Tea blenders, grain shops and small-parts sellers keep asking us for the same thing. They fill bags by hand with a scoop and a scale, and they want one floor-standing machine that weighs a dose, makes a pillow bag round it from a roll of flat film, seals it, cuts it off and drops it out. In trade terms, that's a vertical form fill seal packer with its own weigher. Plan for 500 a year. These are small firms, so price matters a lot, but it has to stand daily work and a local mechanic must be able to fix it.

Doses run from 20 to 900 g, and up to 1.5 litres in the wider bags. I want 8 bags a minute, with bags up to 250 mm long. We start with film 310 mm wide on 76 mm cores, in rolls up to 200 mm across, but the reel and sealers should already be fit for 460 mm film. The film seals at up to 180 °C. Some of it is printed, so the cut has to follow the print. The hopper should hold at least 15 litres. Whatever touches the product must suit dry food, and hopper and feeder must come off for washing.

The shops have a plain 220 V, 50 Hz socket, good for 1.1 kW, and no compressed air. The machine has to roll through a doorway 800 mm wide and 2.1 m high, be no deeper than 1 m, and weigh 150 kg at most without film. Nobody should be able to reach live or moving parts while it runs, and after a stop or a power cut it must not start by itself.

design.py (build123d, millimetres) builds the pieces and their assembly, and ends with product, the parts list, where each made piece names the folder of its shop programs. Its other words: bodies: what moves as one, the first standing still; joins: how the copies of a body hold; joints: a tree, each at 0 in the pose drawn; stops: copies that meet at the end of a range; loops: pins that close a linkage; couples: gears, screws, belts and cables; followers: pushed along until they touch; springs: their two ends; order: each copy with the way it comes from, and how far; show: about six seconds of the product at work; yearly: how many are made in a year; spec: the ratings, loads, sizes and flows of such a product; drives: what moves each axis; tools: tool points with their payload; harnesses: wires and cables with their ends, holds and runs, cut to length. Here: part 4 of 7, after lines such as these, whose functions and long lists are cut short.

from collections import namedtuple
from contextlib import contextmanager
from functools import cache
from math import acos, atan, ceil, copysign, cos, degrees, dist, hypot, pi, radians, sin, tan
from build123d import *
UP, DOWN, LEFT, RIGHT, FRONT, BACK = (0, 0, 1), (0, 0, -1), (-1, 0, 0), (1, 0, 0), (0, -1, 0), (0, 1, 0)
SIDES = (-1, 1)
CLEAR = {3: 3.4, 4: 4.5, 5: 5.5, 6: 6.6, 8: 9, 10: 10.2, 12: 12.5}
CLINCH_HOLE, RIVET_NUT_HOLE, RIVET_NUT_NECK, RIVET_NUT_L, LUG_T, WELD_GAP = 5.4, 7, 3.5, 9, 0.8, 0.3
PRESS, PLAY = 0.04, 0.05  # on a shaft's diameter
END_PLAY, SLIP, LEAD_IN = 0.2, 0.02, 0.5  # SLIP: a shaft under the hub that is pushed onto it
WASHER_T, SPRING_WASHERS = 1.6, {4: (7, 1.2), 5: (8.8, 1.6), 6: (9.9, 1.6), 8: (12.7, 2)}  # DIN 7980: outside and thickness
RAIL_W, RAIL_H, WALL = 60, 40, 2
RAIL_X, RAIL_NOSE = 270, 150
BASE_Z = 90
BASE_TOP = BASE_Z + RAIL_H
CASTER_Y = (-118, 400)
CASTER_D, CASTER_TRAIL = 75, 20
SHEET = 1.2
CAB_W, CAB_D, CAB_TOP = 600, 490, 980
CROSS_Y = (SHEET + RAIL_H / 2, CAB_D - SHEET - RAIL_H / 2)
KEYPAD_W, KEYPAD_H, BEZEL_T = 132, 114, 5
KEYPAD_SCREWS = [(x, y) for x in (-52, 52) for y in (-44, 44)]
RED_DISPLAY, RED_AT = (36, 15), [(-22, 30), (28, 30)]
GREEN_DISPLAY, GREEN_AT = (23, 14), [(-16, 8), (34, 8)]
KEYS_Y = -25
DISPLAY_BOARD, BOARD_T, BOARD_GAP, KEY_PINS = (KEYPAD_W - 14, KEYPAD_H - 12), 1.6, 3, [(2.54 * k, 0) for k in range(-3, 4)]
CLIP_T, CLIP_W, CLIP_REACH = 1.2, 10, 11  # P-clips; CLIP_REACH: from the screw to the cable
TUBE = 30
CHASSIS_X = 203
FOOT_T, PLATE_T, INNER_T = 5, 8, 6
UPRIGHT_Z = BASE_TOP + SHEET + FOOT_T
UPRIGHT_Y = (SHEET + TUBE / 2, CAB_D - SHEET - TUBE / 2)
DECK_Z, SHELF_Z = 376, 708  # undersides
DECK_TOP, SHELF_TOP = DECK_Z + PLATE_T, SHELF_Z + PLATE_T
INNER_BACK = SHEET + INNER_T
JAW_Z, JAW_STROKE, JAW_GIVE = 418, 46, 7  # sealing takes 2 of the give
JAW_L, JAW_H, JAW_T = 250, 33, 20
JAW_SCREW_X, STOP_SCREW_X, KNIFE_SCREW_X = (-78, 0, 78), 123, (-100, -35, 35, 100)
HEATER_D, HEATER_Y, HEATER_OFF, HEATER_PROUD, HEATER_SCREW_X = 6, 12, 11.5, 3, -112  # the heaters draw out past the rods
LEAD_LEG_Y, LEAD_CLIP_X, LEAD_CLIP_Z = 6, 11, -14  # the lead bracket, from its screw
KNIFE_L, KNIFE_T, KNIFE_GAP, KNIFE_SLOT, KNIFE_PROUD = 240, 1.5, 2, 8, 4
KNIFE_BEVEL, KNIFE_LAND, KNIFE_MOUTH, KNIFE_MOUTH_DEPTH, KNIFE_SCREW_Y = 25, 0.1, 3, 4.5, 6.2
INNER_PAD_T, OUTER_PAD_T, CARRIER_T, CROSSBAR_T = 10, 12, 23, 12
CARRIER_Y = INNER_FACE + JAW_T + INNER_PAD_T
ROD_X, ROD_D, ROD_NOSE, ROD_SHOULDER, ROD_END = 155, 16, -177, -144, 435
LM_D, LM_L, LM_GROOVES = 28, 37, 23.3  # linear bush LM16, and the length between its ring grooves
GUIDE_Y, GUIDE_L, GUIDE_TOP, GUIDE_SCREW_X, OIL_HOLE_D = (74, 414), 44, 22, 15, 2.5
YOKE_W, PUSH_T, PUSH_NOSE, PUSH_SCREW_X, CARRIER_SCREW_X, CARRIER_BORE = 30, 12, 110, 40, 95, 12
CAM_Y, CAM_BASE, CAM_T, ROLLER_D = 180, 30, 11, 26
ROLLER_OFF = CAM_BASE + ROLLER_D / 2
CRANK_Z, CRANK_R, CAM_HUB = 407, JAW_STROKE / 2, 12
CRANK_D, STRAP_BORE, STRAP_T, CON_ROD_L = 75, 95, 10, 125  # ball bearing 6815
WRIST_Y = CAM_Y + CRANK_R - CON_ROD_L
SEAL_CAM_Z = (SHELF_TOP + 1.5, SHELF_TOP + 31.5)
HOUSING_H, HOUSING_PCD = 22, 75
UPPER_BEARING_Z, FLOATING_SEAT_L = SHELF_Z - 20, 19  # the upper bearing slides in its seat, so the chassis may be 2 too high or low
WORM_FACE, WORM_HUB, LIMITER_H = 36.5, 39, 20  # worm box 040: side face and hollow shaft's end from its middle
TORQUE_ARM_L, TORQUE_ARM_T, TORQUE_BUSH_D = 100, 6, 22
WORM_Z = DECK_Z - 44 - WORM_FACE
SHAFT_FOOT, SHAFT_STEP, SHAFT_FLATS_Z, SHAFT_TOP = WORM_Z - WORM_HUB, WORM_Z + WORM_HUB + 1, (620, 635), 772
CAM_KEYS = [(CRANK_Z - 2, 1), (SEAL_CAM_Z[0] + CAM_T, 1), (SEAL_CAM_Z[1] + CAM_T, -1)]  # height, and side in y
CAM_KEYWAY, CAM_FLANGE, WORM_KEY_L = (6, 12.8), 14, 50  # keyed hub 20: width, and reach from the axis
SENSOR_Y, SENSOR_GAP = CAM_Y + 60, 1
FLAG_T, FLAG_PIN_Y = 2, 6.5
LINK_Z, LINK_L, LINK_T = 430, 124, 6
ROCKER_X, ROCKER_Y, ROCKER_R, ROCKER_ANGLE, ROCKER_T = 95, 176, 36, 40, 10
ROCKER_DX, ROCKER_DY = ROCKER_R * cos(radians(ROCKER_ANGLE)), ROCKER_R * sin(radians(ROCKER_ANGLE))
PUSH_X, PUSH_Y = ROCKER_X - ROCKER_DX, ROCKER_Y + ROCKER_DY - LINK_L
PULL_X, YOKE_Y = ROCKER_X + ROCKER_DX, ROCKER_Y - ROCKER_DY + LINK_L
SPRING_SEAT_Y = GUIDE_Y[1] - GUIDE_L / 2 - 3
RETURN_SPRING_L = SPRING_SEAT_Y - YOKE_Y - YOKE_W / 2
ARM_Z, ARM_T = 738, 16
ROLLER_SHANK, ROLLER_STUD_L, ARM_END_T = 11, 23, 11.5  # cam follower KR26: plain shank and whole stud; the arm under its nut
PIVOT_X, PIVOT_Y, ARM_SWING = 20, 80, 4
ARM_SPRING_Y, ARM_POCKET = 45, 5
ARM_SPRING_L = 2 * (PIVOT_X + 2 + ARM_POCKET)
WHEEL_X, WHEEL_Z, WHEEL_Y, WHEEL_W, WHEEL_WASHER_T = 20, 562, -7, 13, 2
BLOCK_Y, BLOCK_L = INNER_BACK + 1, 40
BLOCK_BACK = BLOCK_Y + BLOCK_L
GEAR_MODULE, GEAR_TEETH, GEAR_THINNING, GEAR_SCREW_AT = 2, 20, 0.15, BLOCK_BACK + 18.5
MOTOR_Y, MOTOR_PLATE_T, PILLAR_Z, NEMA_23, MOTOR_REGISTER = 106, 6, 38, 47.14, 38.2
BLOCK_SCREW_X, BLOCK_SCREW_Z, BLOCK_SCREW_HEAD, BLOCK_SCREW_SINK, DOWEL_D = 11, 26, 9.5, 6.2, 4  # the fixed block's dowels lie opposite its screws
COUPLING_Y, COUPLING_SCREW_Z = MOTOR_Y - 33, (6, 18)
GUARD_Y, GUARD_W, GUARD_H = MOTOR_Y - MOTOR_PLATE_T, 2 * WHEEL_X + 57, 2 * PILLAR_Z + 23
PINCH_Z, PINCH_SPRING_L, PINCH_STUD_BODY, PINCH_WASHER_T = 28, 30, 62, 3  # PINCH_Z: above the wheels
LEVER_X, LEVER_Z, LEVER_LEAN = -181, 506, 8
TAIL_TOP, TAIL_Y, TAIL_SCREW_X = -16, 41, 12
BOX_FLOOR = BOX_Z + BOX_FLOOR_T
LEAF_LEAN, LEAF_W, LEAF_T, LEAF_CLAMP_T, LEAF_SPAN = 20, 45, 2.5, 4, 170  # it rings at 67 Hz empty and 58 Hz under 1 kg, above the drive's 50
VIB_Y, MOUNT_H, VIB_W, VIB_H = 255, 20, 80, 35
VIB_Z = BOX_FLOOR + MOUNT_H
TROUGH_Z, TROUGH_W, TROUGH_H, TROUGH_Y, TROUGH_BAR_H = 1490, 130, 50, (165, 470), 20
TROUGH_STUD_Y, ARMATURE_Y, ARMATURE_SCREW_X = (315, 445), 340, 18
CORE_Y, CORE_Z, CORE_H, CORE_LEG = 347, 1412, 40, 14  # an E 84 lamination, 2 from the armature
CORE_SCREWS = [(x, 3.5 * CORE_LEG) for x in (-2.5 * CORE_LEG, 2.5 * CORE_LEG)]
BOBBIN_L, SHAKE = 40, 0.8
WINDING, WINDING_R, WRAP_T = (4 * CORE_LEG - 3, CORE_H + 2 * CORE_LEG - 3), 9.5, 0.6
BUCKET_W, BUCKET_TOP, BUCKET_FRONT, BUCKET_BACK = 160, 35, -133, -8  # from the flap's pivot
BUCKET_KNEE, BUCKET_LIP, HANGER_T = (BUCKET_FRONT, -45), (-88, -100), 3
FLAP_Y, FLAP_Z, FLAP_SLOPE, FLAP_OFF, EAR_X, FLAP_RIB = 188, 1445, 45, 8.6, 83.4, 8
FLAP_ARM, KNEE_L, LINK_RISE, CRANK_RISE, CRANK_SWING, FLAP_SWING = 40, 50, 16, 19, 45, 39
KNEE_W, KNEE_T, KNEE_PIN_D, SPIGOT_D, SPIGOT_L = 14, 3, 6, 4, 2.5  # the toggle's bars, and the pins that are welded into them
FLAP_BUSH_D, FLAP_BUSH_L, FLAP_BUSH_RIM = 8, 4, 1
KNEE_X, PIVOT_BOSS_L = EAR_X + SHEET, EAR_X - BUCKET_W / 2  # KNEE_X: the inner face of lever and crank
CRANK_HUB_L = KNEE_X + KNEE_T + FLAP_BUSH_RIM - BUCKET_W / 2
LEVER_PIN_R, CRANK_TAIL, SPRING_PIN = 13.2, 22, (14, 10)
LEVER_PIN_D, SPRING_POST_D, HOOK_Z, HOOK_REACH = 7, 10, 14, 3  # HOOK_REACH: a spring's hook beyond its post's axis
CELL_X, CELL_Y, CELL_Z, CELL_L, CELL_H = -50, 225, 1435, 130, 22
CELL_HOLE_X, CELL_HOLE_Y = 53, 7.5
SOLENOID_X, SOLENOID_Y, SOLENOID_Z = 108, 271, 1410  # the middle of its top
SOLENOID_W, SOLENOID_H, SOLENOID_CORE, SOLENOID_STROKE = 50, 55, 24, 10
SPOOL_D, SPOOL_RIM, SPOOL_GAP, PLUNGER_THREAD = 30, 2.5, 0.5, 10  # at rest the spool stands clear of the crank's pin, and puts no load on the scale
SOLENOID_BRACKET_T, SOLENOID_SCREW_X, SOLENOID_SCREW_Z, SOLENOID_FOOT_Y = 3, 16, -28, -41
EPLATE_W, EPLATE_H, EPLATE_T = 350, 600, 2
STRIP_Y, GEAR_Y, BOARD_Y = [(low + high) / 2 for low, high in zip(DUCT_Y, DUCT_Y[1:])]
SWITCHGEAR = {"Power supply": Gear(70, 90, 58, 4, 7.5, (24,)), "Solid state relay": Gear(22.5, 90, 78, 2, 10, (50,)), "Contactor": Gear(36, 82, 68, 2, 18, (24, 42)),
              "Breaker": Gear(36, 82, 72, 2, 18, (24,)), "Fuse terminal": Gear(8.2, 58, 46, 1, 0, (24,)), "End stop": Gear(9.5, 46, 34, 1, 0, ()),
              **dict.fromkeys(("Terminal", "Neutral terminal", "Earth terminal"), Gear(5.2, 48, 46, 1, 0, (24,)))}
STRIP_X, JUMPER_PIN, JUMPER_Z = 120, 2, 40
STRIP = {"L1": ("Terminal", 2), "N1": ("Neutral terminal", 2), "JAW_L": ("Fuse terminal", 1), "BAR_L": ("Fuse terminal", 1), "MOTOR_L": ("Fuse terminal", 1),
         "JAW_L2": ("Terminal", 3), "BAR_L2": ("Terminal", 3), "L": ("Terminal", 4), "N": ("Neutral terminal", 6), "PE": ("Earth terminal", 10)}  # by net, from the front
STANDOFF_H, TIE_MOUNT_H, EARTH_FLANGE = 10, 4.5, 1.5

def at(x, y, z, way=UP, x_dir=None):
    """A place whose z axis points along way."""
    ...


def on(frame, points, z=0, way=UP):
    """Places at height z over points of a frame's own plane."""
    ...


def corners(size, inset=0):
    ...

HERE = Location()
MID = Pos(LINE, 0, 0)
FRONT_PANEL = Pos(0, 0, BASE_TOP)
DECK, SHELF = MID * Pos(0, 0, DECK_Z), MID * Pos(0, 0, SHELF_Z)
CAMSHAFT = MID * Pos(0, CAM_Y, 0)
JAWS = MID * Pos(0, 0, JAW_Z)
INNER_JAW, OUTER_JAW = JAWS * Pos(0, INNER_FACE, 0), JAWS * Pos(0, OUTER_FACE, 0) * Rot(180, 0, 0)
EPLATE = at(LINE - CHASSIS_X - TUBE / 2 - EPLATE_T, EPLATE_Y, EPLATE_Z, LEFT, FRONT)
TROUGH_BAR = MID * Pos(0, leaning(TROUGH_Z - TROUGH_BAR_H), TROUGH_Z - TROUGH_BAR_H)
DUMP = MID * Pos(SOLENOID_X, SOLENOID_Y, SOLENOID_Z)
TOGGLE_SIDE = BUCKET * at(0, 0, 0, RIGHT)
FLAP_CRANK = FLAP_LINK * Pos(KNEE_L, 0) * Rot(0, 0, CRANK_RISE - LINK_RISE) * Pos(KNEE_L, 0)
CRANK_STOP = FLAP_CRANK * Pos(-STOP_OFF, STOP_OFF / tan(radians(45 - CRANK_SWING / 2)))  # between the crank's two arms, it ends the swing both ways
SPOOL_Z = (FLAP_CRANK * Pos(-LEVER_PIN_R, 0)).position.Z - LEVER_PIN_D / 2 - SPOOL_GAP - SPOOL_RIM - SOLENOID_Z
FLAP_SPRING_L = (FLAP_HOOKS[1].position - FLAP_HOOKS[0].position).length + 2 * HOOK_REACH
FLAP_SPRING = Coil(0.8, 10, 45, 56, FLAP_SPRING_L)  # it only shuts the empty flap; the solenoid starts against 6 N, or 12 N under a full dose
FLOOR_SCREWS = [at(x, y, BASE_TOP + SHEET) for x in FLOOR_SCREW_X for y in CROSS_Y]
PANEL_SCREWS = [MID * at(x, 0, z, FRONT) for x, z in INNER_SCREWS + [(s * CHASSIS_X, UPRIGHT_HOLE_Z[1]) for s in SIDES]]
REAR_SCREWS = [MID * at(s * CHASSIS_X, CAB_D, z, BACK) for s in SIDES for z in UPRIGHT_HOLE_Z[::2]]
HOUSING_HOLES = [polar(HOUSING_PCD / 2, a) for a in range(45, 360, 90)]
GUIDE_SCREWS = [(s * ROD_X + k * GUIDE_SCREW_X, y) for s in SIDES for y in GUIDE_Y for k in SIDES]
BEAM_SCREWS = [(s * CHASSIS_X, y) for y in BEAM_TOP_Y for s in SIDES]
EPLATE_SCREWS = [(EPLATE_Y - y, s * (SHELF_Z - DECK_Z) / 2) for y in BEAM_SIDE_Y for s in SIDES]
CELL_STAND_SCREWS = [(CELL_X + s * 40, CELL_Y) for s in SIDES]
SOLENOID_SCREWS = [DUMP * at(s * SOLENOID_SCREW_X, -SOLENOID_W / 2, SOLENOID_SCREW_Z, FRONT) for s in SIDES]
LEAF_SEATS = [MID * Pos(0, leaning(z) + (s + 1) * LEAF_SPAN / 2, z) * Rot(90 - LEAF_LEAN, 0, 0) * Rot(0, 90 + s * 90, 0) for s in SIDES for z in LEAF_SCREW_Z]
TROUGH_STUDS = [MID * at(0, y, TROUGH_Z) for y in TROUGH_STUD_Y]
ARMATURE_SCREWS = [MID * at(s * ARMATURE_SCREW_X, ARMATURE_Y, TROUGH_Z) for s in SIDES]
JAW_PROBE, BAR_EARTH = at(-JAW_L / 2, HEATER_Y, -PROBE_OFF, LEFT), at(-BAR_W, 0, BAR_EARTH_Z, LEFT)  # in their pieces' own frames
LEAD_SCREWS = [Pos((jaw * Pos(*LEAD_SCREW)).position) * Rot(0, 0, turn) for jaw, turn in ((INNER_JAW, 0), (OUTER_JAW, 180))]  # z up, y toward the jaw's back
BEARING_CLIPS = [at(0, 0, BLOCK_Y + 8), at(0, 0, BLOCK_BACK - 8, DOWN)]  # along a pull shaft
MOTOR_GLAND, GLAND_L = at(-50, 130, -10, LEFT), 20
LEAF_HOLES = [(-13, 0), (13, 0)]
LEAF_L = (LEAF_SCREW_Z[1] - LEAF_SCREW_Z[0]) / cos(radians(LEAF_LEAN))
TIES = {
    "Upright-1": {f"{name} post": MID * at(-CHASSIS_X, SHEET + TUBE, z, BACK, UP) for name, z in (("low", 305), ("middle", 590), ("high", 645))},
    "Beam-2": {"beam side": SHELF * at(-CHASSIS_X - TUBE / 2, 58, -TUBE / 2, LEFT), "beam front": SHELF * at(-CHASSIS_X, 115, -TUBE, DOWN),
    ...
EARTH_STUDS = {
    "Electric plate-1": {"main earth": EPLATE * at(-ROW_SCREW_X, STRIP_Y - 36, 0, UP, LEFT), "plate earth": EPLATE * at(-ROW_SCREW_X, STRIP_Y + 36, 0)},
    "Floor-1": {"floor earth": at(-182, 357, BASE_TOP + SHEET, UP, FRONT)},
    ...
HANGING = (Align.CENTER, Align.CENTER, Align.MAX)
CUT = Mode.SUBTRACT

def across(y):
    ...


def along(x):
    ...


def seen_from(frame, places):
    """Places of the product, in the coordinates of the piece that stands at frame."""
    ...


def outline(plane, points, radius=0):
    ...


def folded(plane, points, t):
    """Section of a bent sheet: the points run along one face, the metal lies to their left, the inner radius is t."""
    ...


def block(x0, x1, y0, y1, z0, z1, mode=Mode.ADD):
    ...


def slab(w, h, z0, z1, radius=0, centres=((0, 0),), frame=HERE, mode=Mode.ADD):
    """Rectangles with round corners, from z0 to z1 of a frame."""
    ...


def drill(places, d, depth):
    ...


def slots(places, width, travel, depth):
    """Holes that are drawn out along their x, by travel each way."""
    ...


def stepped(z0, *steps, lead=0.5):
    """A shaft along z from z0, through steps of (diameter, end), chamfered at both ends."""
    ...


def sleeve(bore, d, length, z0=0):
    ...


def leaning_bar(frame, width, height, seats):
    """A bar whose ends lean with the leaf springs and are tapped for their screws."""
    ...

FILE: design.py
def make_trough_bar():
    with BuildPart() as part:
        leaning_bar(TROUGH_BAR, 60, TROUGH_BAR_H, LEAF_SEATS[1::2])
        drill(seen_from(TROUGH_BAR, TROUGH_STUDS), CLEAR[5], TROUGH_BAR_H)
        with Locations(*seen_from(TROUGH_BAR, ARMATURE_SCREWS)):
            CounterBoreHole(CLEAR[5] / 2, 5, 10)
    return part.part


def make_leaf_spring():
    with BuildPart() as part:
        block(-LEAF_W / 2, LEAF_W / 2, -8, LEAF_L + 8, 0, LEAF_T)
        drill(on(HERE, LEAF_HOLES, LEAF_T) + on(Pos(0, LEAF_L), LEAF_HOLES, LEAF_T), CLEAR[5], LEAF_T)
    return part.part


def make_leaf_clamp():
    with BuildPart() as part:
        slab(LEAF_W, 16, 0, LEAF_CLAMP_T, 1)
        drill(on(HERE, LEAF_HOLES, LEAF_CLAMP_T), CLEAR[5], LEAF_CLAMP_T)
    return part.part


def make_rubber_mount():
    with BuildPart() as part:
        stepped(0, (20, MOUNT_H), (6, MOUNT_H + 10))
        drill([at(0, 0, 0, DOWN)], 6, 8)
    return part.part


def make_magnet_core():  # pole faces on y = 0
    with BuildPart() as part:
        block(-3 * CORE_LEG, 3 * CORE_LEG, 0, 4 * CORE_LEG, 0, CORE_H)
        for s in SIDES:
            block(s * CORE_LEG, 2 * s * CORE_LEG, 0, 3 * CORE_LEG, 0, CORE_H, CUT)
        drill(on(HERE, CORE_SCREWS, CORE_H), CLEAR[4], CORE_H)
    return part.part


def make_magnet_riser():
    with BuildPart() as part:
        block(-3 * CORE_LEG, 3 * CORE_LEG, 3 * CORE_LEG + 0.5, 4 * CORE_LEG + 5.5, VIB_Z + VIB_H - CORE_Z, 0)
        drill(on(HERE, CORE_SCREWS), CLEAR[4], CORE_H)
    return part.part


def make_bobbin():
    with BuildPart() as part:
        slab(2 * CORE_LEG + 3, CORE_H + 3, 0, BOBBIN_L, 1.5)
        for z in (0, BOBBIN_L - 1.5):
            slab(4 * CORE_LEG - 1, CORE_H + 2 * CORE_LEG - 1, z, z + 1.5, 4)
        slab(2 * CORE_LEG + 0.3, CORE_H + 0.3, 0, BOBBIN_L, mode=CUT)
    return part.part


def make_magnet_coil():
    with BuildPart() as part:
        slab(*WINDING, 1.5, BOBBIN_L - 1.5, WINDING_R)
        slab(2 * CORE_LEG + 3, CORE_H + 3, 0, BOBBIN_L, 1.5, mode=CUT)
    return part.part


def make_coil_wrap():
    with BuildPart() as part:
        slab(*[size + 2 * WRAP_T for size in WINDING], 1.5, BOBBIN_L - 1.5, WINDING_R + WRAP_T)
        slab(*WINDING, 0, BOBBIN_L, WINDING_R, mode=CUT)
    return part.part


def make_armature():
    with BuildPart() as part:
        block(-3 * CORE_LEG, 3 * CORE_LEG, -5, 5, CORE_Z - 2 - TROUGH_Z + TROUGH_BAR_H, 0)
        drill([at(s * ARMATURE_SCREW_X, 0, 0) for s in SIDES], 5, 14)
    return part.part


def make_trough():  # smooth inside; it lifts off with its two studs for washing
    half = TROUGH_W / 2
    with BuildPart() as part:
        extrude(folded(across(TROUGH_Y[0]), [(-half, TROUGH_H), (-half, 0), (half, 0), (half, TROUGH_H)], SHEET), TROUGH_Y[1] - TROUGH_Y[0], dir=BACK)
    return part.part


def make_trough_end():
    with BuildPart() as part:
        slab(TROUGH_W, TROUGH_H, 0, SHEET, 2 * SHEET)
    return part.part


# ---------------------------------------------------------------- Bucket, load cell and solenoid; bucket and flap have their origin on the flap's pivot

def make_bucket_side():
    with BuildPart() as part:
        extrude(outline(Plane.YZ, [(BUCKET_FRONT, BUCKET_TOP), BUCKET_KNEE, BUCKET_LIP, (8, -4), (8, 8), (BUCKET_BACK + 3, BUCKET_TOP)]), SHEET / 2, both=True)
        drill([at(SHEET, 0, 0, RIGHT)], FLAP_BUSH_D + 0.2, 2 * SHEET)
    return part.part


def make_bucket_front():
    with BuildPart() as part:
        extrude(folded(Plane.YZ, [(BUCKET_FRONT, BUCKET_TOP), BUCKET_KNEE, (BUCKET_LIP[0] - 0.1, BUCKET_LIP[1] + 0.1)], SHEET), BUCKET_W / 2, both=True)
    return part.part


def make_bucket_back():  # it takes the dose's weight and the solenoid's push to the hanger
    with BuildPart() as part:
        block(-BUCKET_W / 2, BUCKET_W / 2, BUCKET_BACK - HANGER_T, BUCKET_BACK, -19, BUCKET_TOP)
    return part.part


def make_bucket_hanger():  # origin on the load cell's live end
    reach = FLAP_Y + BUCKET_BACK - CELL_Y
    with BuildPart() as part:
        extrude(folded(Plane.YZ, [(reach, 21), (reach, 0), (16, 0)], HANGER_T), 12, both=True)
        drill([at(0, s * CELL_HOLE_Y, HANGER_T) for s in SIDES], CLEAR[6], HANGER_T)
    return part.part


def make_flap():
    """Drawn level, with an ear folded up at each side"""
    half, under = EAR_X + SHEET, -FLAP_OFF - SHEET
    ear = [(-138, -5), (-6, -5), (-4, -7.5), (7.5, -7.5), (7.5, 8), (-108, 13), (-138, 0)]
    with BuildPart() as part:
        extrude(folded(across(-8), [(-half, -4), (-half, under), (half, under), (half, -4)], SHEET), 130, dir=FRONT)
        for x in (-half, EAR_X):
            extrude(outline(along(x), ear), SHEET, dir=RIGHT)
        drill([at(half, 0, 0, RIGHT)], FLAP_BUSH_D + 0.2, 2 * half)
    return part.part


def make_flap_rib():  # takes the lever's torque across the flap
    with BuildPart() as part:
        Box(2 * KNEE_X, FLAP_RIB, FLAP_RIB, align=HANGING)
    return part.part


def toggle_bars(*ends):
    """Bars with round ends, from the origin to each of these points."""
    with BuildSketch(mode=Mode.PRIVATE) as plan:
        for x, y in ends:
            SlotCenterPoint((x / 2, y / 2), (x, y), KNEE_W)
    extrude(plan.sketch, KNEE_T)
    Hole(FLAP_BUSH_D / 2)


def make_flap_lever():  # welded on in a jig, with the flap held shut and the toggle straight
    with BuildPart() as part:
        toggle_bars((0, -FLAP_ARM), SPRING_PIN)
        drill(on(HERE, [(0, -FLAP_ARM), SPRING_PIN], KNEE_T), SPIGOT_D, KNEE_T)
    return part.part


def make_flap_link():
    with BuildPart() as part:
        toggle_bars((KNEE_L, 0))
        drill([at(KNEE_L, 0, KNEE_T)], FLAP_BUSH_D, KNEE_T)
    return part.part


def make_flap_crank():
    with BuildPart() as part:
        toggle_bars((-KNEE_L, 0), (0, CRANK_TAIL + 4))
        drill(on(HERE, [(-KNEE_L, 0), (-LEVER_PIN_R, 0), (0, CRANK_TAIL)], KNEE_T), SPIGOT_D, KNEE_T)
    return part.part


def make_crank_bearer():  # the toggle's force stays within the weighed bucket
    with BuildPart() as part:
        extrude(outline(Plane.XY, [(BUCKET_BACK, -7), (20, -7), (88, -18), (103, -18), (103, -4), (84, 18), (BUCKET_BACK, 18)]), KNEE_T, dir=DOWN)
        fillet(part.edges().filter_by(Axis.Z).sort_by(Axis.X)[2:], 5)
        Hole(FLAP_BUSH_D / 2)
        drill(seen_from(TOGGLE_SIDE, [FLAP_CRANK, CRANK_STOP]), SPIGOT_D, KNEE_T)
    return part.part


def make_pivot_boss():
    with BuildPart() as part:
        sleeve(FLAP_BUSH_D, KNEE_W - 1, PIVOT_BOSS_L)
    return part.part


def make_flap_bush():  # its flange stands on z = 0
    with BuildPart() as part:
        stepped(FLAP_BUSH_RIM - FLAP_BUSH_L, (FLAP_BUSH_D, 0), (12, FLAP_BUSH_RIM), lead=0.2)
        Hole((KNEE_PIN_D + PLAY) / 2)
    return part.part


def clipped_end(z):
    """Steps of a bright pin of 6 whose load ends at z: the groove of the E-clip, and the end."""
    return (KNEE_PIN_D, z + END_PLAY), (4, z + END_PLAY + 0.75), (KNEE_PIN_D, z + END_PLAY + 3)


def welded_pin(*steps):
    """A pin that stands on z = 0, over the spigot that is plug-welded from behind."""
    stepped(-SPIGOT_L, (SPIGOT_D - PLAY, 0), *steps, lead=0.3)


def make_flap_pin():
    with BuildPart() as part:
        stepped(-1, *clipped_end(KNEE_X + PIVOT_BOSS_L))
        mirror(part.part, Plane.XY)
    return part.part


def make_knee_pin():
    with BuildPart() as part:
        welded_pin(*clipped_end(FLAP_BUSH_L))
    return part.part


def make_crank_post():  # the crank's pivot, and its stop
    with BuildPart() as part:
        welded_pin(*clipped_end(CRANK_HUB_L))
    return part.part


def make_spring_post():  # its head is wider than the spring's hook
    with BuildPart() as part:
        welded_pin((SPRING_POST_D, HOOK_Z - 2), (4.4, HOOK_Z + 2), (SPRING_POST_D, HOOK_Z + 4.5))
    return part.part


def make_lever_pin():
    with BuildPart() as part:
        welded_pin((LEVER_PIN_D, 13))
    return part.part


def make_flap_spring():
    wire, outer = FLAP_SPRING.wire, FLAP_SPRING.outer
    r = (outer - wire) / 2
    with BuildPart() as part:
        sleeve(outer - 2 * wire, outer, FLAP_SPRING_L - 2 * outer, outer)
        for end in (Plane.XZ, Plane((0, 0, FLAP_SPRING_L), x_dir=RIGHT, z_dir=BACK)):
            with BuildLine(end) as hook:
                bend = CenterArc((0, outer / 2), r, 150, 210)
                Line(bend @ 1, (r, outer + wire))
            with BuildSketch(Plane(hook.wire() @ 0, z_dir=hook.wire() % 0)):
                Circle(wire / 2 - 0.01)
            sweep(path=hook.wire())
    return part.part


def make_load_cell():
    with BuildPart() as part:
        slab(CELL_L, 30, 0, CELL_H)
        drill([at(s * 12, 15, CELL_H / 2, BACK) for s in SIDES], 18, 30)
        block(-12, 12, -15, 15, 7, CELL_H - 7, CUT)
        drill(on(HERE, corners((2 * CELL_HOLE_X, 2 * CELL_HOLE_Y)), CELL_H), 6, CELL_H)
    return part.part


def make_cell_stand():
    """The step of 0.6 under the cell's live end is its overload stop"""
    foot = BOX_FLOOR - CELL_Z
    with BuildPart() as part:
        slab(CELL_L, 30, foot, 0)
        block(25 - CELL_L / 2, CELL_L / 2, -15, 15, -0.6, 0, CUT)
        block(-CELL_L / 2, 25 - CELL_L / 2, -15, 15, -70, -10, CUT)
        drill([at(-CELL_HOLE_X, s * CELL_HOLE_Y, 0) for s in SIDES], CLEAR[6], 10)
        drill(on(Pos(-CELL_X, -CELL_Y), CELL_STAND_SCREWS, foot, DOWN), 6, 18)
    return part.part


def make_solenoid_bracket():  # origin on the solenoid's top; its slots centre the spool on the crank's pin
    face, foot, t = -SOLENOID_W / 2, BOX_FLOOR - SOLENOID_Z, SOLENOID_BRACKET_T
    with BuildPart() as part:
        extrude(folded(Plane.YZ, [(SOLENOID_FOOT_Y - 8, foot), (face, foot), (face, -12)], t), SOLENOID_W / 2, both=True)
        drill([at(s * SOLENOID_SCREW_X, SOLENOID_FOOT_Y, foot + t) for s in SIDES], CLEAR[4], t)
        slots([hole * Rot(0, 0, 90) for hole in seen_from(DUMP, lifted(SOLENOID_SCREWS, t))], CLEAR[4], 1.5, t)
    return part.part


def make_solenoid_case():
    with BuildPart() as part:
        slab(SOLENOID_W, SOLENOID_W, -SOLENOID_H, 0, 3)
        Hole(4.05)
        drill([at(0, 0, -SOLENOID_H, DOWN)], SOLENOID_CORE + 0.1, 30 + SOLENOID_STROKE)
        drill(seen_from(DUMP, SOLENOID_SCREWS), 4, 7)
    return part.part


def make_solenoid_plunger():
    tail = -SOLENOID_H - SOLENOID_STROKE
    with BuildPart() as part:
        stepped(tail - 3, (30, tail), (SOLENOID_CORE, 30 - SOLENOID_H), (8, 0), (12, 2), (8, SPOOL_Z), (6, SPOOL_Z + PLUNGER_THREAD))
    return part.part

def make_plunger_spool():  # its groove takes the crank's pin, however the plunger turns
    groove = SPOOL_RIM + LEVER_PIN_D + 2 * SPOOL_GAP
    with BuildPart() as part:
        stepped(0, (SPOOL_D, SPOOL_RIM), (10, groove), (SPOOL_D, groove + SPOOL_RIM))
        Hole(3)
    return part.part


# ---------------------------------------------------------------- Every copy's place and body, in the order of assembly

PLACES, BODIES, JOINS, JOINTS, LOOPS, SPRINGS, STANDARD = {}, {"frame": []}, [], [], [], [], {}
WIRE_HOLDS = {}  # name: copy and place
FREE_WAYS = {}  # net and side: the terminals that have no wire there yet
BENCHES = [[]]  # the machine's steps, and those of the groups that are being built aside
FASTENERS = {"Cap screw": "ISO4762", "Button screw": "ISO7380", "Countersunk screw": "ISO10642", "Hex bolt": "ISO4017", "Set screw": "ISO4026",
             "Nut": "ISO4032", "Thin nut": "ISO4035", "Lock nut": "ISO10511", "Wing nut": "DIN315", "Clinch nut": "CLINCH", "Washer": "ISO7089", "Nylon washer": "NYLON", "E clip": "DIN6799",
             "Dowel": "ISO2338"}
STAINLESS_KINDS = ("Button screw", "Hex bolt", "Nut", "Lock nut", "Wing nut", "Clinch nut", "Washer", "E clip")  # outside, or near the food
NAMED_SIDES = (("left", -1), ("right", 1))
DOOR_LATCHES = ("lower latch", "upper latch")


def point(place):
    return [round(v, 3) for v in place.position]


def axis(place):
    return [round(v, 6) for v in place.z_axis.direction]


def lifted(places, height):
    return [place * Pos(0, 0, height) for place in places]


def behind(places, depth):
    """The far ends of holes, facing the other way."""
    return [place * at(0, 0, -depth, DOWN) for place in places]


def copy_at(piece, place, body):
    PLACES.setdefault(piece, []).append(place)
    name = f"{piece}-{len(PLACES[piece])}"
    BODIES.setdefault(body, []).append(name)
    return name


def step(names, way, travel=900, **words):
    """way: where the copies come from, or a list of straight moves from their place outward."""
    if BENCHES[-1] and way:
        words |= {"path": way} if isinstance(way[0], tuple) else {"from": way, "travel": travel}
    BENCHES[-1].append({"put": names, **words})


def put(piece, places, way=None, body="frame", **words):
    """Fits copies of a piece; without a way, each comes along its own z axis."""
    places = places if isinstance(places, list) else [places]
    names = [copy_at(piece, place, body) for place in places]
    ways = [way or axis(place) for place in places]
    for k, each in enumerate(ways):
        if each not in ways[:k]:
            step([name for name, other in zip(names, ways) if other == each], None if "in_place" in words else each, **words)
    return names


def put_unit(way, *parts, **words):
    """The parts (piece, place, body) of one bought unit."""
    names = [copy_at(*part) for part in parts]
    step(names, way, **words)
    return names


def fasten(piece, places, body="frame", way=None, **words):
    kind, _, size = piece.rpartition(" ")
    STANDARD[piece] = {"bought": f"{FASTENERS[kind]} {size}", **({"finish": "stainless steel"} if kind in STAINLESS_KINDS else {})}
    length = float(size.partition("x")[2] or 20)
    return put(piece, places, way, body, **{"travel": length + 10, **words})


def fasten_locked(piece, places, body="frame"):
    """Screws on spring washers."""
    d = int(piece.rpartition(" M")[2].partition("x")[0])
    put(f"Spring washer {d}", places, body=body, travel=20)
    return fasten(piece, lifted(places, SPRING_WASHERS[d][1]), body)


def thread_lock(screws, *tapped_pieces):
    return join("glue", screws, tapped_pieces)  # thread-locking compound that a key undoes


@contextmanager
def aside(name, way, **words):
    BENCHES.append([])
    yield
    steps = BENCHES.pop()
    BENCHES[-1].append({"group": name, "steps": steps})
    step([f"@{name}"], way, **words)


def join(kind, copies, to):
    """Joins the copies in turn to those of the second list, and hands them on."""
    JOINS.extend([name, to[k % len(to)], kind] for k, name in enumerate(copies))
    return copies


def weld(copies, *to):
    for other in to:
        join("weld", copies, [other])
    return copies


def joint(kind, moves, base, place, way, travel=None, **words):
    """A joint has the name of the body that it moves."""
    JOINTS.append({"name": moves, "type": kind, "on": base, "moves": moves, "at": point(place), "axis": way, **({"range": travel} if travel else {}), **words})


def put_spring(piece, place, length, start, end, way=None, **words):
    for name in put(piece, place, way, start, **words):
        SPRINGS.append({"copy": name, "from": [start, point(place)], "to": [end, point(place * Pos(0, 0, length))]})


def put_bearing(size, place, housing, fixed, turning, way):
    outer, inner = put_unit(way, (f"Bearing {size} outer", place, fixed), (f"Bearing {size} inner", place, turning))
    join("press", [outer], housing)
    return [inner]


def put_clip(groove, place, body, way, path=None):
    """An E-clip that is pushed on from the side."""
    fasten(f"E clip {groove}", at(*point(place * Pos(0, 0, END_PLAY)), axis(place), tuple(-v for v in way)), body, path or way)


def put_rivet_nuts(tube, holes, **words):
    """Each is set in the nearest copy of the tube."""
    for nut, hole in zip(put("Rivet nut", holes, **words), holes):
        gaps = [(place.position - hole.position).length for place in PLACES[tube]]
        join("crimp", [nut], [f"{tube}-{gaps.index(min(gaps)) + 1}"])


def put_wire_holds(*hosts, body="frame"):
    """The earth studs and tie mounts on these copies."""
    for host in hosts:
        for name, place in EARTH_STUDS.get(host, {}).items():
            WIRE_HOLDS[name] = weld(put("Earth stud", place, body=body, travel=20), host)[0], place
            fasten("Nut M5", place * Pos(0, 0, EARTH_FLANGE + LUG_T) * Rot(0, 0, 30), body)
        for name, place in TIES.get(host, {}).items():
            WIRE_HOLDS[name] = join("glue", put("Tie mount", place, travel=20), [host])[0], place


def put_p_clip(name, d, hole, body, screw):
    WIRE_HOLDS[name] = put(f"P clip {d}", hole, body=body, travel=20)[0], hole * at(CLIP_REACH, 0, d / 2 + CLIP_T, BACK)
    fasten_locked(f"Button screw {screw}", lifted([hole], CLIP_T), body)


def put_keypad(name, frame, wall):
    holes, inward = on(frame, KEYPAD_SCREWS), [-v for v in axis(frame)]
    bezel = put("Keypad bezel", frame)
    fasten("Countersunk screw M3x16", lifted(holes, BEZEL_T - 1))
    put("Board spacer", behind(holes, wall), travel=30)
    with aside(name, inward, travel=40):
        board = put("Display board", frame * Pos(0, 0, -wall - BOARD_GAP - BOARD_T))
        join("solder", put("Red display", on(frame, RED_AT, -wall - BOARD_GAP)) + put("Green display", on(frame, GREEN_AT, -wall - BOARD_GAP)), board)
    fasten("Nut M3", behind(holes, wall + BOARD_GAP + BOARD_T))
    fascia = join("glue", put("Keypad fascia", frame * Pos(0, 0, BEZEL_T - 1)), bezel)
    join("solder", join("glue", put("Key membrane", frame * Pos(0, KEYS_Y, BEZEL_T)), fascia), board)


def fit_base():
    z = BASE_Z + RAIL_H / 2
    seats = [Pos(s * RAIL_X, y, BASE_Z) for y in CASTER_Y for s in SIDES]
    rails = put("Base rail", Pos(-RAIL_X, 0, z))
    ties = put("Cross tube", [Pos(0, y, z) for y in CROSS_Y], RIGHT)
    rails += put("Base rail", Pos(RAIL_X, 0, z), RIGHT)
    weld(ties, *rails)
    for s, pair in zip(SIDES, (seats[:2], seats[2:])):
        join("weld", put("Caster boss", pair, [(0, 0, 2 * WALL), (0, s * 150, 0)]), rails)
    join("weld", put("Rail cap", [at(s * RAIL_X, y, z, way) for y, way in ((WALL - RAIL_NOSE, FRONT), (CAB_D - WALL, BACK)) for s in SIDES]), rails)
    for k, (place, turn) in enumerate(zip(seats, (-10, -30, -80, -80)), 1):
        fork, wheel, axle = f"caster {k}", f"caster wheel {k}", place * Rot(0, 0, turn) * at(CASTER_TRAIL, 0, CASTER_D / 2 - BASE_Z, BACK)
        put_unit(DOWN, ("Caster stem", place, "frame"), ("Caster fork", place * Rot(0, 0, turn), fork), ("Caster wheel", axle, wheel))
        joint("hinge", fork, "frame", place, UP)
        joint("hinge", wheel, fork, axle, axis(axle))
    put_rivet_nuts("Cross tube", lifted(FLOOR_SCREWS, -SHEET))
    put("Floor", FRONT_PANEL)
    with aside("chassis", UP):
        feet, posts = [], []
        for y in CROSS_Y:
            feet += put("Foot bar", MID * Pos(0, y, BASE_TOP + SHEET))
        for foot, y in zip(feet, UPRIGHT_Y):
            posts += weld(put("Upright", [MID * Pos(s * CHASSIS_X, y, UPRIGHT_Z) * Rot(0, 0, 180 * (y > CAB_D / 2)) for s in SIDES]), foot)
        for k, s in enumerate(SIDES):
            weld(put("Beam", [plate * Pos(s * CHASSIS_X, 0, -TUBE / 2) for plate in (DECK, SHELF)], (s, 0, 0)), *posts[k::2])
        weld(put("Inner plate", MID * at(0, INNER_BACK, WHEEL_Z, FRONT)), *posts[:2])
        put_rivet_nuts("Upright", lifted(PANEL_SCREWS[4:] + REAR_SCREWS, -SHEET))
        put_rivet_nuts("Beam", on(DECK, BEAM_SCREWS) + on(SHELF, BEAM_SCREWS[:4]), way=[(0, 0, 40), (600, 0, 0)])
        put_rivet_nuts("Beam", on(EPLATE, EPLATE_SCREWS, -EPLATE_T))
    fasten("Button screw M5x10", FLOOR_SCREWS[:2])
    fasten("Cap screw M5x16", lifted(FLOOR_SCREWS[2:], FOOT_T))


def fit_film_pull():
    left, right = (MID * at(s * WHEEL_X, 0, WHEEL_Z, BACK) for s in SIDES)
    pivot = MID * at(-WHEEL_X, 0, LEVER_Z, BACK)

    def shaft_in(housing, piece, place, fixed, turning):
        """The front bearing is pressed onto the bare shaft; the rear one follows in the block, by a sleeve on both rings, with the shaft's collar on the anvil."""
        for clip, way in zip(BEARING_CLIPS, (FRONT, BACK)):
            join("snap", put("Bore circlip", place * clip, way, fixed, travel=20), housing)
        with aside(f"{piece.lower()} with bearing", FRONT):
            shaft = put(piece, place, body=turning)
            join("press", put_bearing(6001, place * Pos(0, 0, BLOCK_Y), housing, fixed, turning, BACK), shaft)
        join("press", put_bearing(6001, place * Pos(0, 0, BLOCK_BACK - 8), housing, fixed, turning, BACK), shaft)
        gear = put("Pull gear", place, BACK, turning)
        thread_lock(fasten("Set screw M5x8", place * at(13, 0, GEAR_SCREW_AT, RIGHT), turning), *gear)

    join("press", put("Swing pin", pivot), ["Inner plate-1"])
    join("press", fasten("Dowel 4x12", on(right, [(-BLOCK_SCREW_X, s * BLOCK_SCREW_Z) for s in SIDES], SHEET)), ["Inner plate-1"])
    with aside("swinging wheel shaft", BACK):
        swing = put("Swing block", MID * Pos(-WHEEL_X, 0, LEVER_Z), body="wheel swing")
        join("press", put("Bush 12", [pivot * at(0, 0, BLOCK_Y + 10, DOWN), pivot * Pos(0, 0, BLOCK_BACK - 10)], body="wheel swing"), swing)
        shaft_in(swing, "Idler shaft", left, "wheel swing", "idler wheel")
    put_clip(9, pivot * Pos(0, 0, BLOCK_BACK), "frame", RIGHT)
    tail = MID * Pos(-WHEEL_X, TAIL_Y, LEVER_Z + TAIL_TOP)
    put("Swing tail", tail, DOWN, "wheel swing", travel=30)
    fasten("Cap screw M5x20", on(tail, [(s * TAIL_SCREW_X, 0) for s in SIDES], -10, DOWN), "wheel swing")
    with aside("driven wheel shaft", BACK):
        shaft_in(put("Fixed block", MID * Pos(WHEEL_X, 0, WHEEL_Z)), "Drive shaft", right, "frame", "film pull")
    fasten("Cap screw M5x40", on(right, [(BLOCK_SCREW_X, s * BLOCK_SCREW_Z) for s in SIDES], BLOCK_BACK - BLOCK_SCREW_SINK))
    motor = right * Pos(0, 0, MOTOR_Y)
    pillars = [(0, s * PILLAR_Z) for s in SIDES]
    coupling = right * Pos(0, 0, COUPLING_Y)
    put("Coupling", coupling, body="film pull")
    put("Motor pillar", on(right, pillars, BLOCK_BACK))
    put("Gear guard", MID * at(0, GUARD_Y, WHEEL_Z, BACK))
    put("Motor plate", motor)
    fasten("Cap screw M5x70", on(motor, pillars))
    put_unit(BACK, ("Stepper case", motor, "frame"), ("Stepper shaft", motor * Pos(0, 0, -21), "film pull"))
    for length, z in zip((6, 8), COUPLING_SCREW_Z):
        thread_lock(fasten(f"Set screw M4x{length}", coupling * at(11.5, 0, z, RIGHT), "film pull"), "Coupling-1")
    fasten("Cap screw M4x10", on(motor, corners((NEMA_23, NEMA_23)), 5))
    pinch = MID * at(-WHEEL_X - 18, BLOCK_Y + BLOCK_L / 2, WHEEL_Z + PINCH_Z, LEFT)
    put("Pinch stud", lifted([pinch], -2 * WHEEL_X), travel=90)
    put_spring("Pinch spring", pinch, PINCH_SPRING_L, "wheel swing", "frame", travel=60)
    put("Pinch washer", lifted([pinch], PINCH_SPRING_L), travel=30)
    fasten("Lock nut M6", lifted([pinch], PINCH_SPRING_L + PINCH_WASHER_T))
    joint("hinge", "film pull", "frame", right, FRONT)
    joint("hinge", "wheel swing", "frame", pivot, FRONT, [0, 2.7])  # at 0 the wheels pinch the film; without it they close 0.2 further
    joint("hinge", "idler wheel", "wheel swing", left, FRONT)


def fit_deck():
    housing = CAMSHAFT * Pos(0, 0, DECK_Z)
    with aside("deck", [(0, 0, 60), (600, 0, 0)]):
        put("Deck", DECK)
        for y, way in zip(GUIDE_Y, (FRONT, BACK)):
            blocks = put("Guide block", [JAWS * Pos(s * ROD_X, y, 0) for s in SIDES])
            put("Linear bush", [JAWS * at(s * ROD_X, y, 0, BACK) for s in SIDES], way)
            join("snap", put("Bore circlip", [JAWS * at(s * ROD_X, y + k * LM_L / 2, 0, (0, k, 0), UP) for k in SIDES for s in SIDES], travel=20), blocks)
        fasten("Cap screw M6x20", on(DECK, GUIDE_SCREWS, 0, DOWN))
        put("Grease nipple", lifted(PLACES["Guide block"], GUIDE_TOP))
        posts = on(DECK, [(s * ROCKER_X, ROCKER_Y) for s in SIDES], PLATE_T) + on(DECK, [(0, CAM_Y - TORQUE_ARM_L)], 0, DOWN)  # the third takes the torque arm
        put("Rocker post", posts)
        fasten("Lock nut M10", behind(posts, PLATE_T))
    fasten("Cap screw M5x20", on(DECK, BEAM_SCREWS, PLATE_T), way=[(0, 0, 100), (600, 0, 0)])
    with aside("lower bearing", BACK):
        put_bearing(6204, housing * Pos(0, 0, -14), put("Lower housing", housing), "frame", "camshaft", UP)
    fasten("Cap screw M6x30", on(housing, HOUSING_HOLES, -HOUSING_H, DOWN))


def put_gearmotor():
    """It slides onto the camshaft from below, and one bolt holds it."""
    worm = CAMSHAFT * Pos(0, 0, WORM_Z)
    face, foot = worm * Pos(0, 0, WORM_FACE), worm * at(0, 0, -WORM_HUB - LIMITER_H, DOWN)
    put("Drive spacer", lifted([worm], WORM_HUB), [(0, 0, -115), (0, 500, 0)], "camshaft")
    put("Drive key", worm * at(0, 5.5, 0, BACK, UP), BACK, "camshaft")
    with aside("gearmotor", [(0, 0, -90), (0, 600, 0)]):
        put_unit(UP, ("Gearmotor case", worm, "frame"), ("Gearmotor output", worm, "camshaft"))
        put("Cable gland", worm * MOTOR_GLAND)
        arm = put("Torque arm", face)
        join("press", put("Torque bush", face * Pos(0, -TORQUE_ARM_L, (TORQUE_ARM_T - ROCKER_T) / 2 - 1), DOWN), arm)
        fasten_locked("Cap screw M6x20", on(face, HOUSING_HOLES, TORQUE_ARM_T))
    put("End washer", foot, body="camshaft", travel=60)
    fasten_locked("Hex bolt M6x35", lifted([foot], 3), "camshaft")


def put_cam_key(k):
    z, s = CAM_KEYS[k]
    put("Cam key", CAMSHAFT * at(0, s * 6.5, z, (0, s, 0), UP), [(0, s * 10, 0), (0, 0, 100)], "camshaft")


def fit_jaw_drive():
    crank, wrist = CAMSHAFT * Pos(0, CRANK_R, CRANK_Z), MID * at(0, WRIST_Y, LINK_Z, DOWN)
    put("Cam spacer", CAMSHAFT * Pos(0, 0, DECK_Z), UP, "camshaft")
    with aside("jaw cam", [(0, 0, 60), (0, 600, 0)]):
        cam = put("Jaw cam", CAMSHAFT * Pos(0, 0, CRANK_Z), body="camshaft")
        with aside("connecting rod", UP):
            strap = put("Connecting rod", crank, body="connecting rod")
            join("press", put("Bush 12", crank * Pos(0, -CON_ROD_L, 0), body="connecting rod"), strap)
            join("press", put_bearing(6815, crank, strap, "connecting rod", "camshaft", UP), cam)
    with aside("camshaft", UP):
        shaft = put("Camshaft", CAMSHAFT, body="camshaft")
        upper = CAMSHAFT * Pos(0, 0, UPPER_BEARING_Z)
        join("press", put_unit(UP, ("Bearing 6204 outer", upper, "frame"), ("Bearing 6204 inner", upper, "camshaft"))[1:], shaft)
        put_cam_key(0)
    thread_lock(fasten("Set screw M5x6", CAMSHAFT * at(0, -16, CRANK_Z - CAM_FLANGE / 2, FRONT), "camshaft", [(0, -30, 0), (60, 0, 0), (0, 0, 90), (0, 600, 0)]), *cam)
    join("press", ["Bearing 6204 inner-1"], shaft)
    put_gearmotor()
    joint("hinge", "camshaft", "frame", CAMSHAFT * Pos(0, 0, DECK_Z), UP)

    for s in SIDES:
        fasten("Washer M16", JAWS * at(s * ROD_X, SPRING_SEAT_Y, 0, BACK), way=UP, travel=60)
        put_spring("Return spring", JAWS * at(s * ROD_X, SPRING_SEAT_Y, 0, FRONT), RETURN_SPRING_L, "frame", "jaw rods", UP)
    with aside("yoke", UP):
        yoke = put("Yoke", JAWS * Pos(0, YOKE_Y, 0), body="jaw rods")
        join("press", put("Link pin", [MID * Pos(s * PULL_X, YOKE_Y, LINK_Z) for s in SIDES], body="jaw rods"), yoke)
    rods = put("Jaw rod", [JAWS * at(s * ROD_X, 0, 0, BACK) for s in SIDES], FRONT, "jaw rods")
    join("press", join("press", put("Yoke pin", [JAWS * Pos(s * ROD_X, YOKE_Y, JAW_Z - LINK_Z) for s in SIDES], body="jaw rods"), yoke), rods)
    joint("slide", "jaw rods", "frame", JAWS * Pos(ROD_X, GUIDE_Y[0], 0), BACK, [0, JAW_STROKE])

    with aside("inner jaw", FRONT):
        middle = CARRIER_Y + CARRIER_T / 2
        put("Jaw carrier", JAWS * Pos(0, CARRIER_Y, 0), body="inner jaw")
        bushes = put("Carrier bush", [JAWS * at(s * ROD_X, middle, 0, BACK) for s in SIDES], body="inner jaw")
        join("snap", put("Shaft circlip", [JAWS * at(s * ROD_X, middle + k * LM_GROOVES / 2, 0, (0, k, 0), UP) for k in SIDES for s in SIDES], body="inner jaw", travel=20), bushes)
        plate = put("Push plate", JAWS, BACK, "inner jaw")
        fasten_locked("Cap screw M6x25", [JAWS * at(s * PUSH_SCREW_X, CARRIER_Y + CARRIER_BORE, PUSH_T / 2, FRONT) for s in SIDES], "inner jaw")
        join("press", put("Link pin", [MID * Pos(s * PUSH_X, PUSH_Y, LINK_Z) for s in SIDES], body="inner jaw"), plate)
        put("Inner insulator", JAWS * at(0, CARRIER_Y, 0, FRONT), body="inner jaw")
        put_jaw(INNER_JAW, FRONT, "inner jaw")
        put("Thermal cut-out", INNER_JAW * JAW_PROBE, body="inner jaw", travel=8)
        fasten_locked("Cap screw M6x30", [JAWS * at(s * CARRIER_SCREW_X, CARRIER_Y + CARRIER_T - CARRIER_BORE, 0, BACK) for s in SIDES], "inner jaw")
        put("Knife", INNER_JAW * Pos(0, 0, KNIFE_GAP / 2 - KNIFE_T), FRONT, "inner jaw")
        fasten("Set screw M4x12", [INNER_JAW * at(x, KNIFE_SCREW_Y, KNIFE_GAP / 2 - KNIFE_T - 12, DOWN) for x in KNIFE_SCREW_X], "inner jaw")
    joint("slide", "inner jaw", "frame", JAWS * Pos(ROD_X, CARRIER_Y, 0), FRONT, [0, JAW_STROKE])
    put("Wrist pin", wrist, [(0, 0, 40), (0, 60, 0), (0, 0, 10), (600, 0, 0)], "inner jaw")
    thread_lock(fasten("Set screw M5x8", JAWS * at(0, WRIST_Y + 7 + 8, PUSH_T / 2, BACK), "inner jaw", [(0, 45, 0), (0, 0, 50), (600, 0, 0)]), *plate)
    put_clip(9, wrist * Pos(0, 0, LINK_Z - CRANK_Z), "inner jaw", BACK, [(0, 40, 0), (600, 0, 0)])
    joint("hinge", "connecting rod", "camshaft", crank, UP)
    LOOPS.append({"between": ["connecting rod", "inner jaw"], "at": point(wrist * Pos(0, 0, LINK_Z - CRANK_Z - STRAP_T / 2)), "axis": UP})

    for side, s in NAMED_SIDES:
        rocker, post = f"{side} rocker", MID * Pos(s * ROCKER_X, ROCKER_Y, LINK_Z)
        inner, outer = post * Pos(-s * ROCKER_DX, ROCKER_DY, 0), post * Pos(s * ROCKER_DX, -ROCKER_DY, 0)
        with aside(rocker, UP):
            lever = put("Rocker", post * Pos(0, 0, -ROCKER_T) * Rot(0, 0, -s * ROCKER_ANGLE), body=rocker)
            join("press", put("Bush 12", post * Pos(0, 0, -ROCKER_T), body=rocker) + put("Link pin", [inner, outer], body=rocker), lever)
        put_clip(9, post, "frame", (s, 0, 0))
        joint("hinge", rocker, "frame", post, (0, 0, s), [0, 2 * ROCKER_ANGLE])
        for link, pin, reach, slide in ((f"{side} push link", inner, -LINK_L, "inner jaw"), (f"{side} pull link", outer, LINK_L, "jaw rods")):
            far = pin * Pos(0, reach, 0)
            with aside(link, UP):
                bar = put("Link", pin * Pos(0, reach / 2, 1), body=link)
                join("press", put("Bush 8", lifted([pin, far], 1), body=link), bar)
            put_clip(6, pin * Pos(0, 0, 1 + LINK_T), rocker, (s, 0, 0))
            put_clip(6, far * Pos(0, 0, 1 + LINK_T), slide, (s, 0, 0))
            joint("hinge", link, rocker, pin, UP)
            LOOPS.append({"between": [link, slide], "at": point(far), "axis": UP})


def put_jaw(place, way, body):
    put("Cross jaw", place, way, body)
    put("Jaw heater", place * at(-JAW_L / 2, HEATER_Y, HEATER_OFF, LEFT), body=body)
    fasten("Set screw M4x6", place * at(HEATER_SCREW_X, HEATER_Y - HEATER_D / 2 - 6, HEATER_OFF, FRONT), body)


def put_lead_bracket(k, clip, d, body):
    """The earth's screw above a jaw's end, and under it the clip that grips its leads."""
    bracket, left = LEAD_SCREWS[k] * Pos(0, 0, -JAW_H / 2), SIDES[k]
    hole = bracket * at(left * LEAD_CLIP_X, LEAD_LEG_Y, LEAD_CLIP_Z, FRONT, (left, 0, 0))
    with aside(clip, DOWN):
        plate = put("Lead bracket", bracket, body=body)
        join("press", fasten("Clinch nut M4", behind([hole], SHEET), body), plate)
        put_p_clip(clip, d, hole, body, "M4x6")
    fasten_locked("Button screw M4x8", behind([bracket], SHEET) + lifted([bracket], JAW_H + LUG_T), body)


def put_seal_cam(k):
    cam = CAMSHAFT * Pos(0, 0, SEAL_CAM_Z[k]) * Rot(0, 0, 180 * k)
    put_cam_key(k + 1)
    put("Seal cam", cam, body="camshaft")
    thread_lock(fasten("Set screw M5x6", cam * at(0, 18.5, CAM_T + CAM_HUB / 2, BACK), "camshaft"), f"Seal cam-{k + 1}")


def fit_fin_sealer_drive():
    housing = CAMSHAFT * Pos(0, 0, SHELF_Z)
    posts = on(SHELF, [(s * PIVOT_X, PIVOT_Y) for s in SIDES], PLATE_T)
    with aside("shelf", UP):
        put("Upper housing", housing)
        put("Shelf", SHELF)
        fasten("Cap screw M6x30", on(housing, HOUSING_HOLES, -HOUSING_H, DOWN))
        put("Arm post", posts)
        fasten("Lock nut M10", behind(posts, PLATE_T))
        hole = SHELF * Pos(0, SENSOR_Y, PLATE_T)
        put("Proximity sensor", lifted([hole], SHAFT_TOP - SHELF_TOP - SENSOR_GAP))
        fasten("Thin nut M12x1", [hole] + behind([hole], PLATE_T), travel=50)
    fasten("Cap screw M5x20", on(SHELF, BEAM_SCREWS[:4], PLATE_T))
    put_seal_cam(0)
    for k, (side, s) in enumerate(NAMED_SIDES):
        arm, roller, pivot = f"{side} arm", f"{side} roller", MID * Pos(s * PIVOT_X, PIVOT_Y, ARM_Z)
        stud = CAMSHAFT * at(s * ROLLER_OFF, 0, ARM_Z + s * ARM_T / 2, (0, 0, -s))
        with aside(arm, UP):
            lever = put("Seal arm", pivot * Rot(0, 180 * k, 0), body=arm)
            join("press", put("Arm bush", pivot * Pos(0, 0, -7.5), body=arm), lever)
            put_unit((0, 0, s), ("Cam roller stud", stud, arm), ("Cam roller", stud * Pos(0, 0, -12.2), roller))
            thread_lock(fasten("Thin nut M10x1", lifted([stud], ARM_END_T), arm), f"Cam roller stud-{k + 1}")
        put_clip(9, pivot * Pos(0, 0, ARM_T / 2), "frame", (s, 0, 0))
        joint("hinge", arm, "frame", pivot, (0, 0, -s), [0, ARM_SWING])
        joint("hinge", roller, arm, stud * Pos(0, 0, -6), UP)
    put_seal_cam(1)
    join("press", put("Flag pin", CAMSHAFT * Pos(0, FLAG_PIN_Y, SHAFT_TOP + FLAG_T - 8), body="camshaft"), ["Camshaft-1"])
    put("Home flag", CAMSHAFT * Pos(0, 0, SHAFT_TOP), body="camshaft")
    fasten_locked("Hex bolt M6x12", lifted([CAMSHAFT], SHAFT_TOP + FLAG_T), "camshaft")
    put_spring("Arm spring", MID * at(-ARM_SPRING_L / 2, ARM_SPRING_Y, ARM_Z, RIGHT), ARM_SPRING_L, "left arm", "right arm", UP)


def put_board(piece, frame, size, wall, plate, way=None):
    """A board on four standoffs that are pressed into a plate; frame lies on the plate's face."""
    holes = on(frame, corners(size, 5))
    join("press", put("Standoff", lifted(holes, -wall), [-v for v in axis(frame)]), plate)
    put(piece, frame * Pos(0, 0, STANDOFF_H - wall), way)
    fasten("Button screw M3x6", lifted(holes, STANDOFF_H - wall + BOARD_T))


def fit_terminals(rail):
    """Side by side between two end stops; a jumper joins the ways of a net, and the rail those of the earth."""
    x = STRIP_X
    for net, (piece, ways) in [(None, ("End stop", 1)), *STRIP.items(), (None, ("End stop", 1))]:
        width = SWITCHGEAR[piece].width
        blocks = join("snap", [put(piece, EPLATE * Pos(x - (k + 0.5) * width, STRIP_Y), travel=60)[0] for k in range(ways)], [rail])
        if ways > 1 and net != "PE":
            join("press", blocks, put(f"Jumper {ways}", EPLATE * Pos(x - ways * width / 2, STRIP_Y, JUMPER_Z), travel=30))  # sprung plug contacts
        FREE_WAYS.update({(net, s): iter(blocks) for s in SIDES})
        x -= ways * width
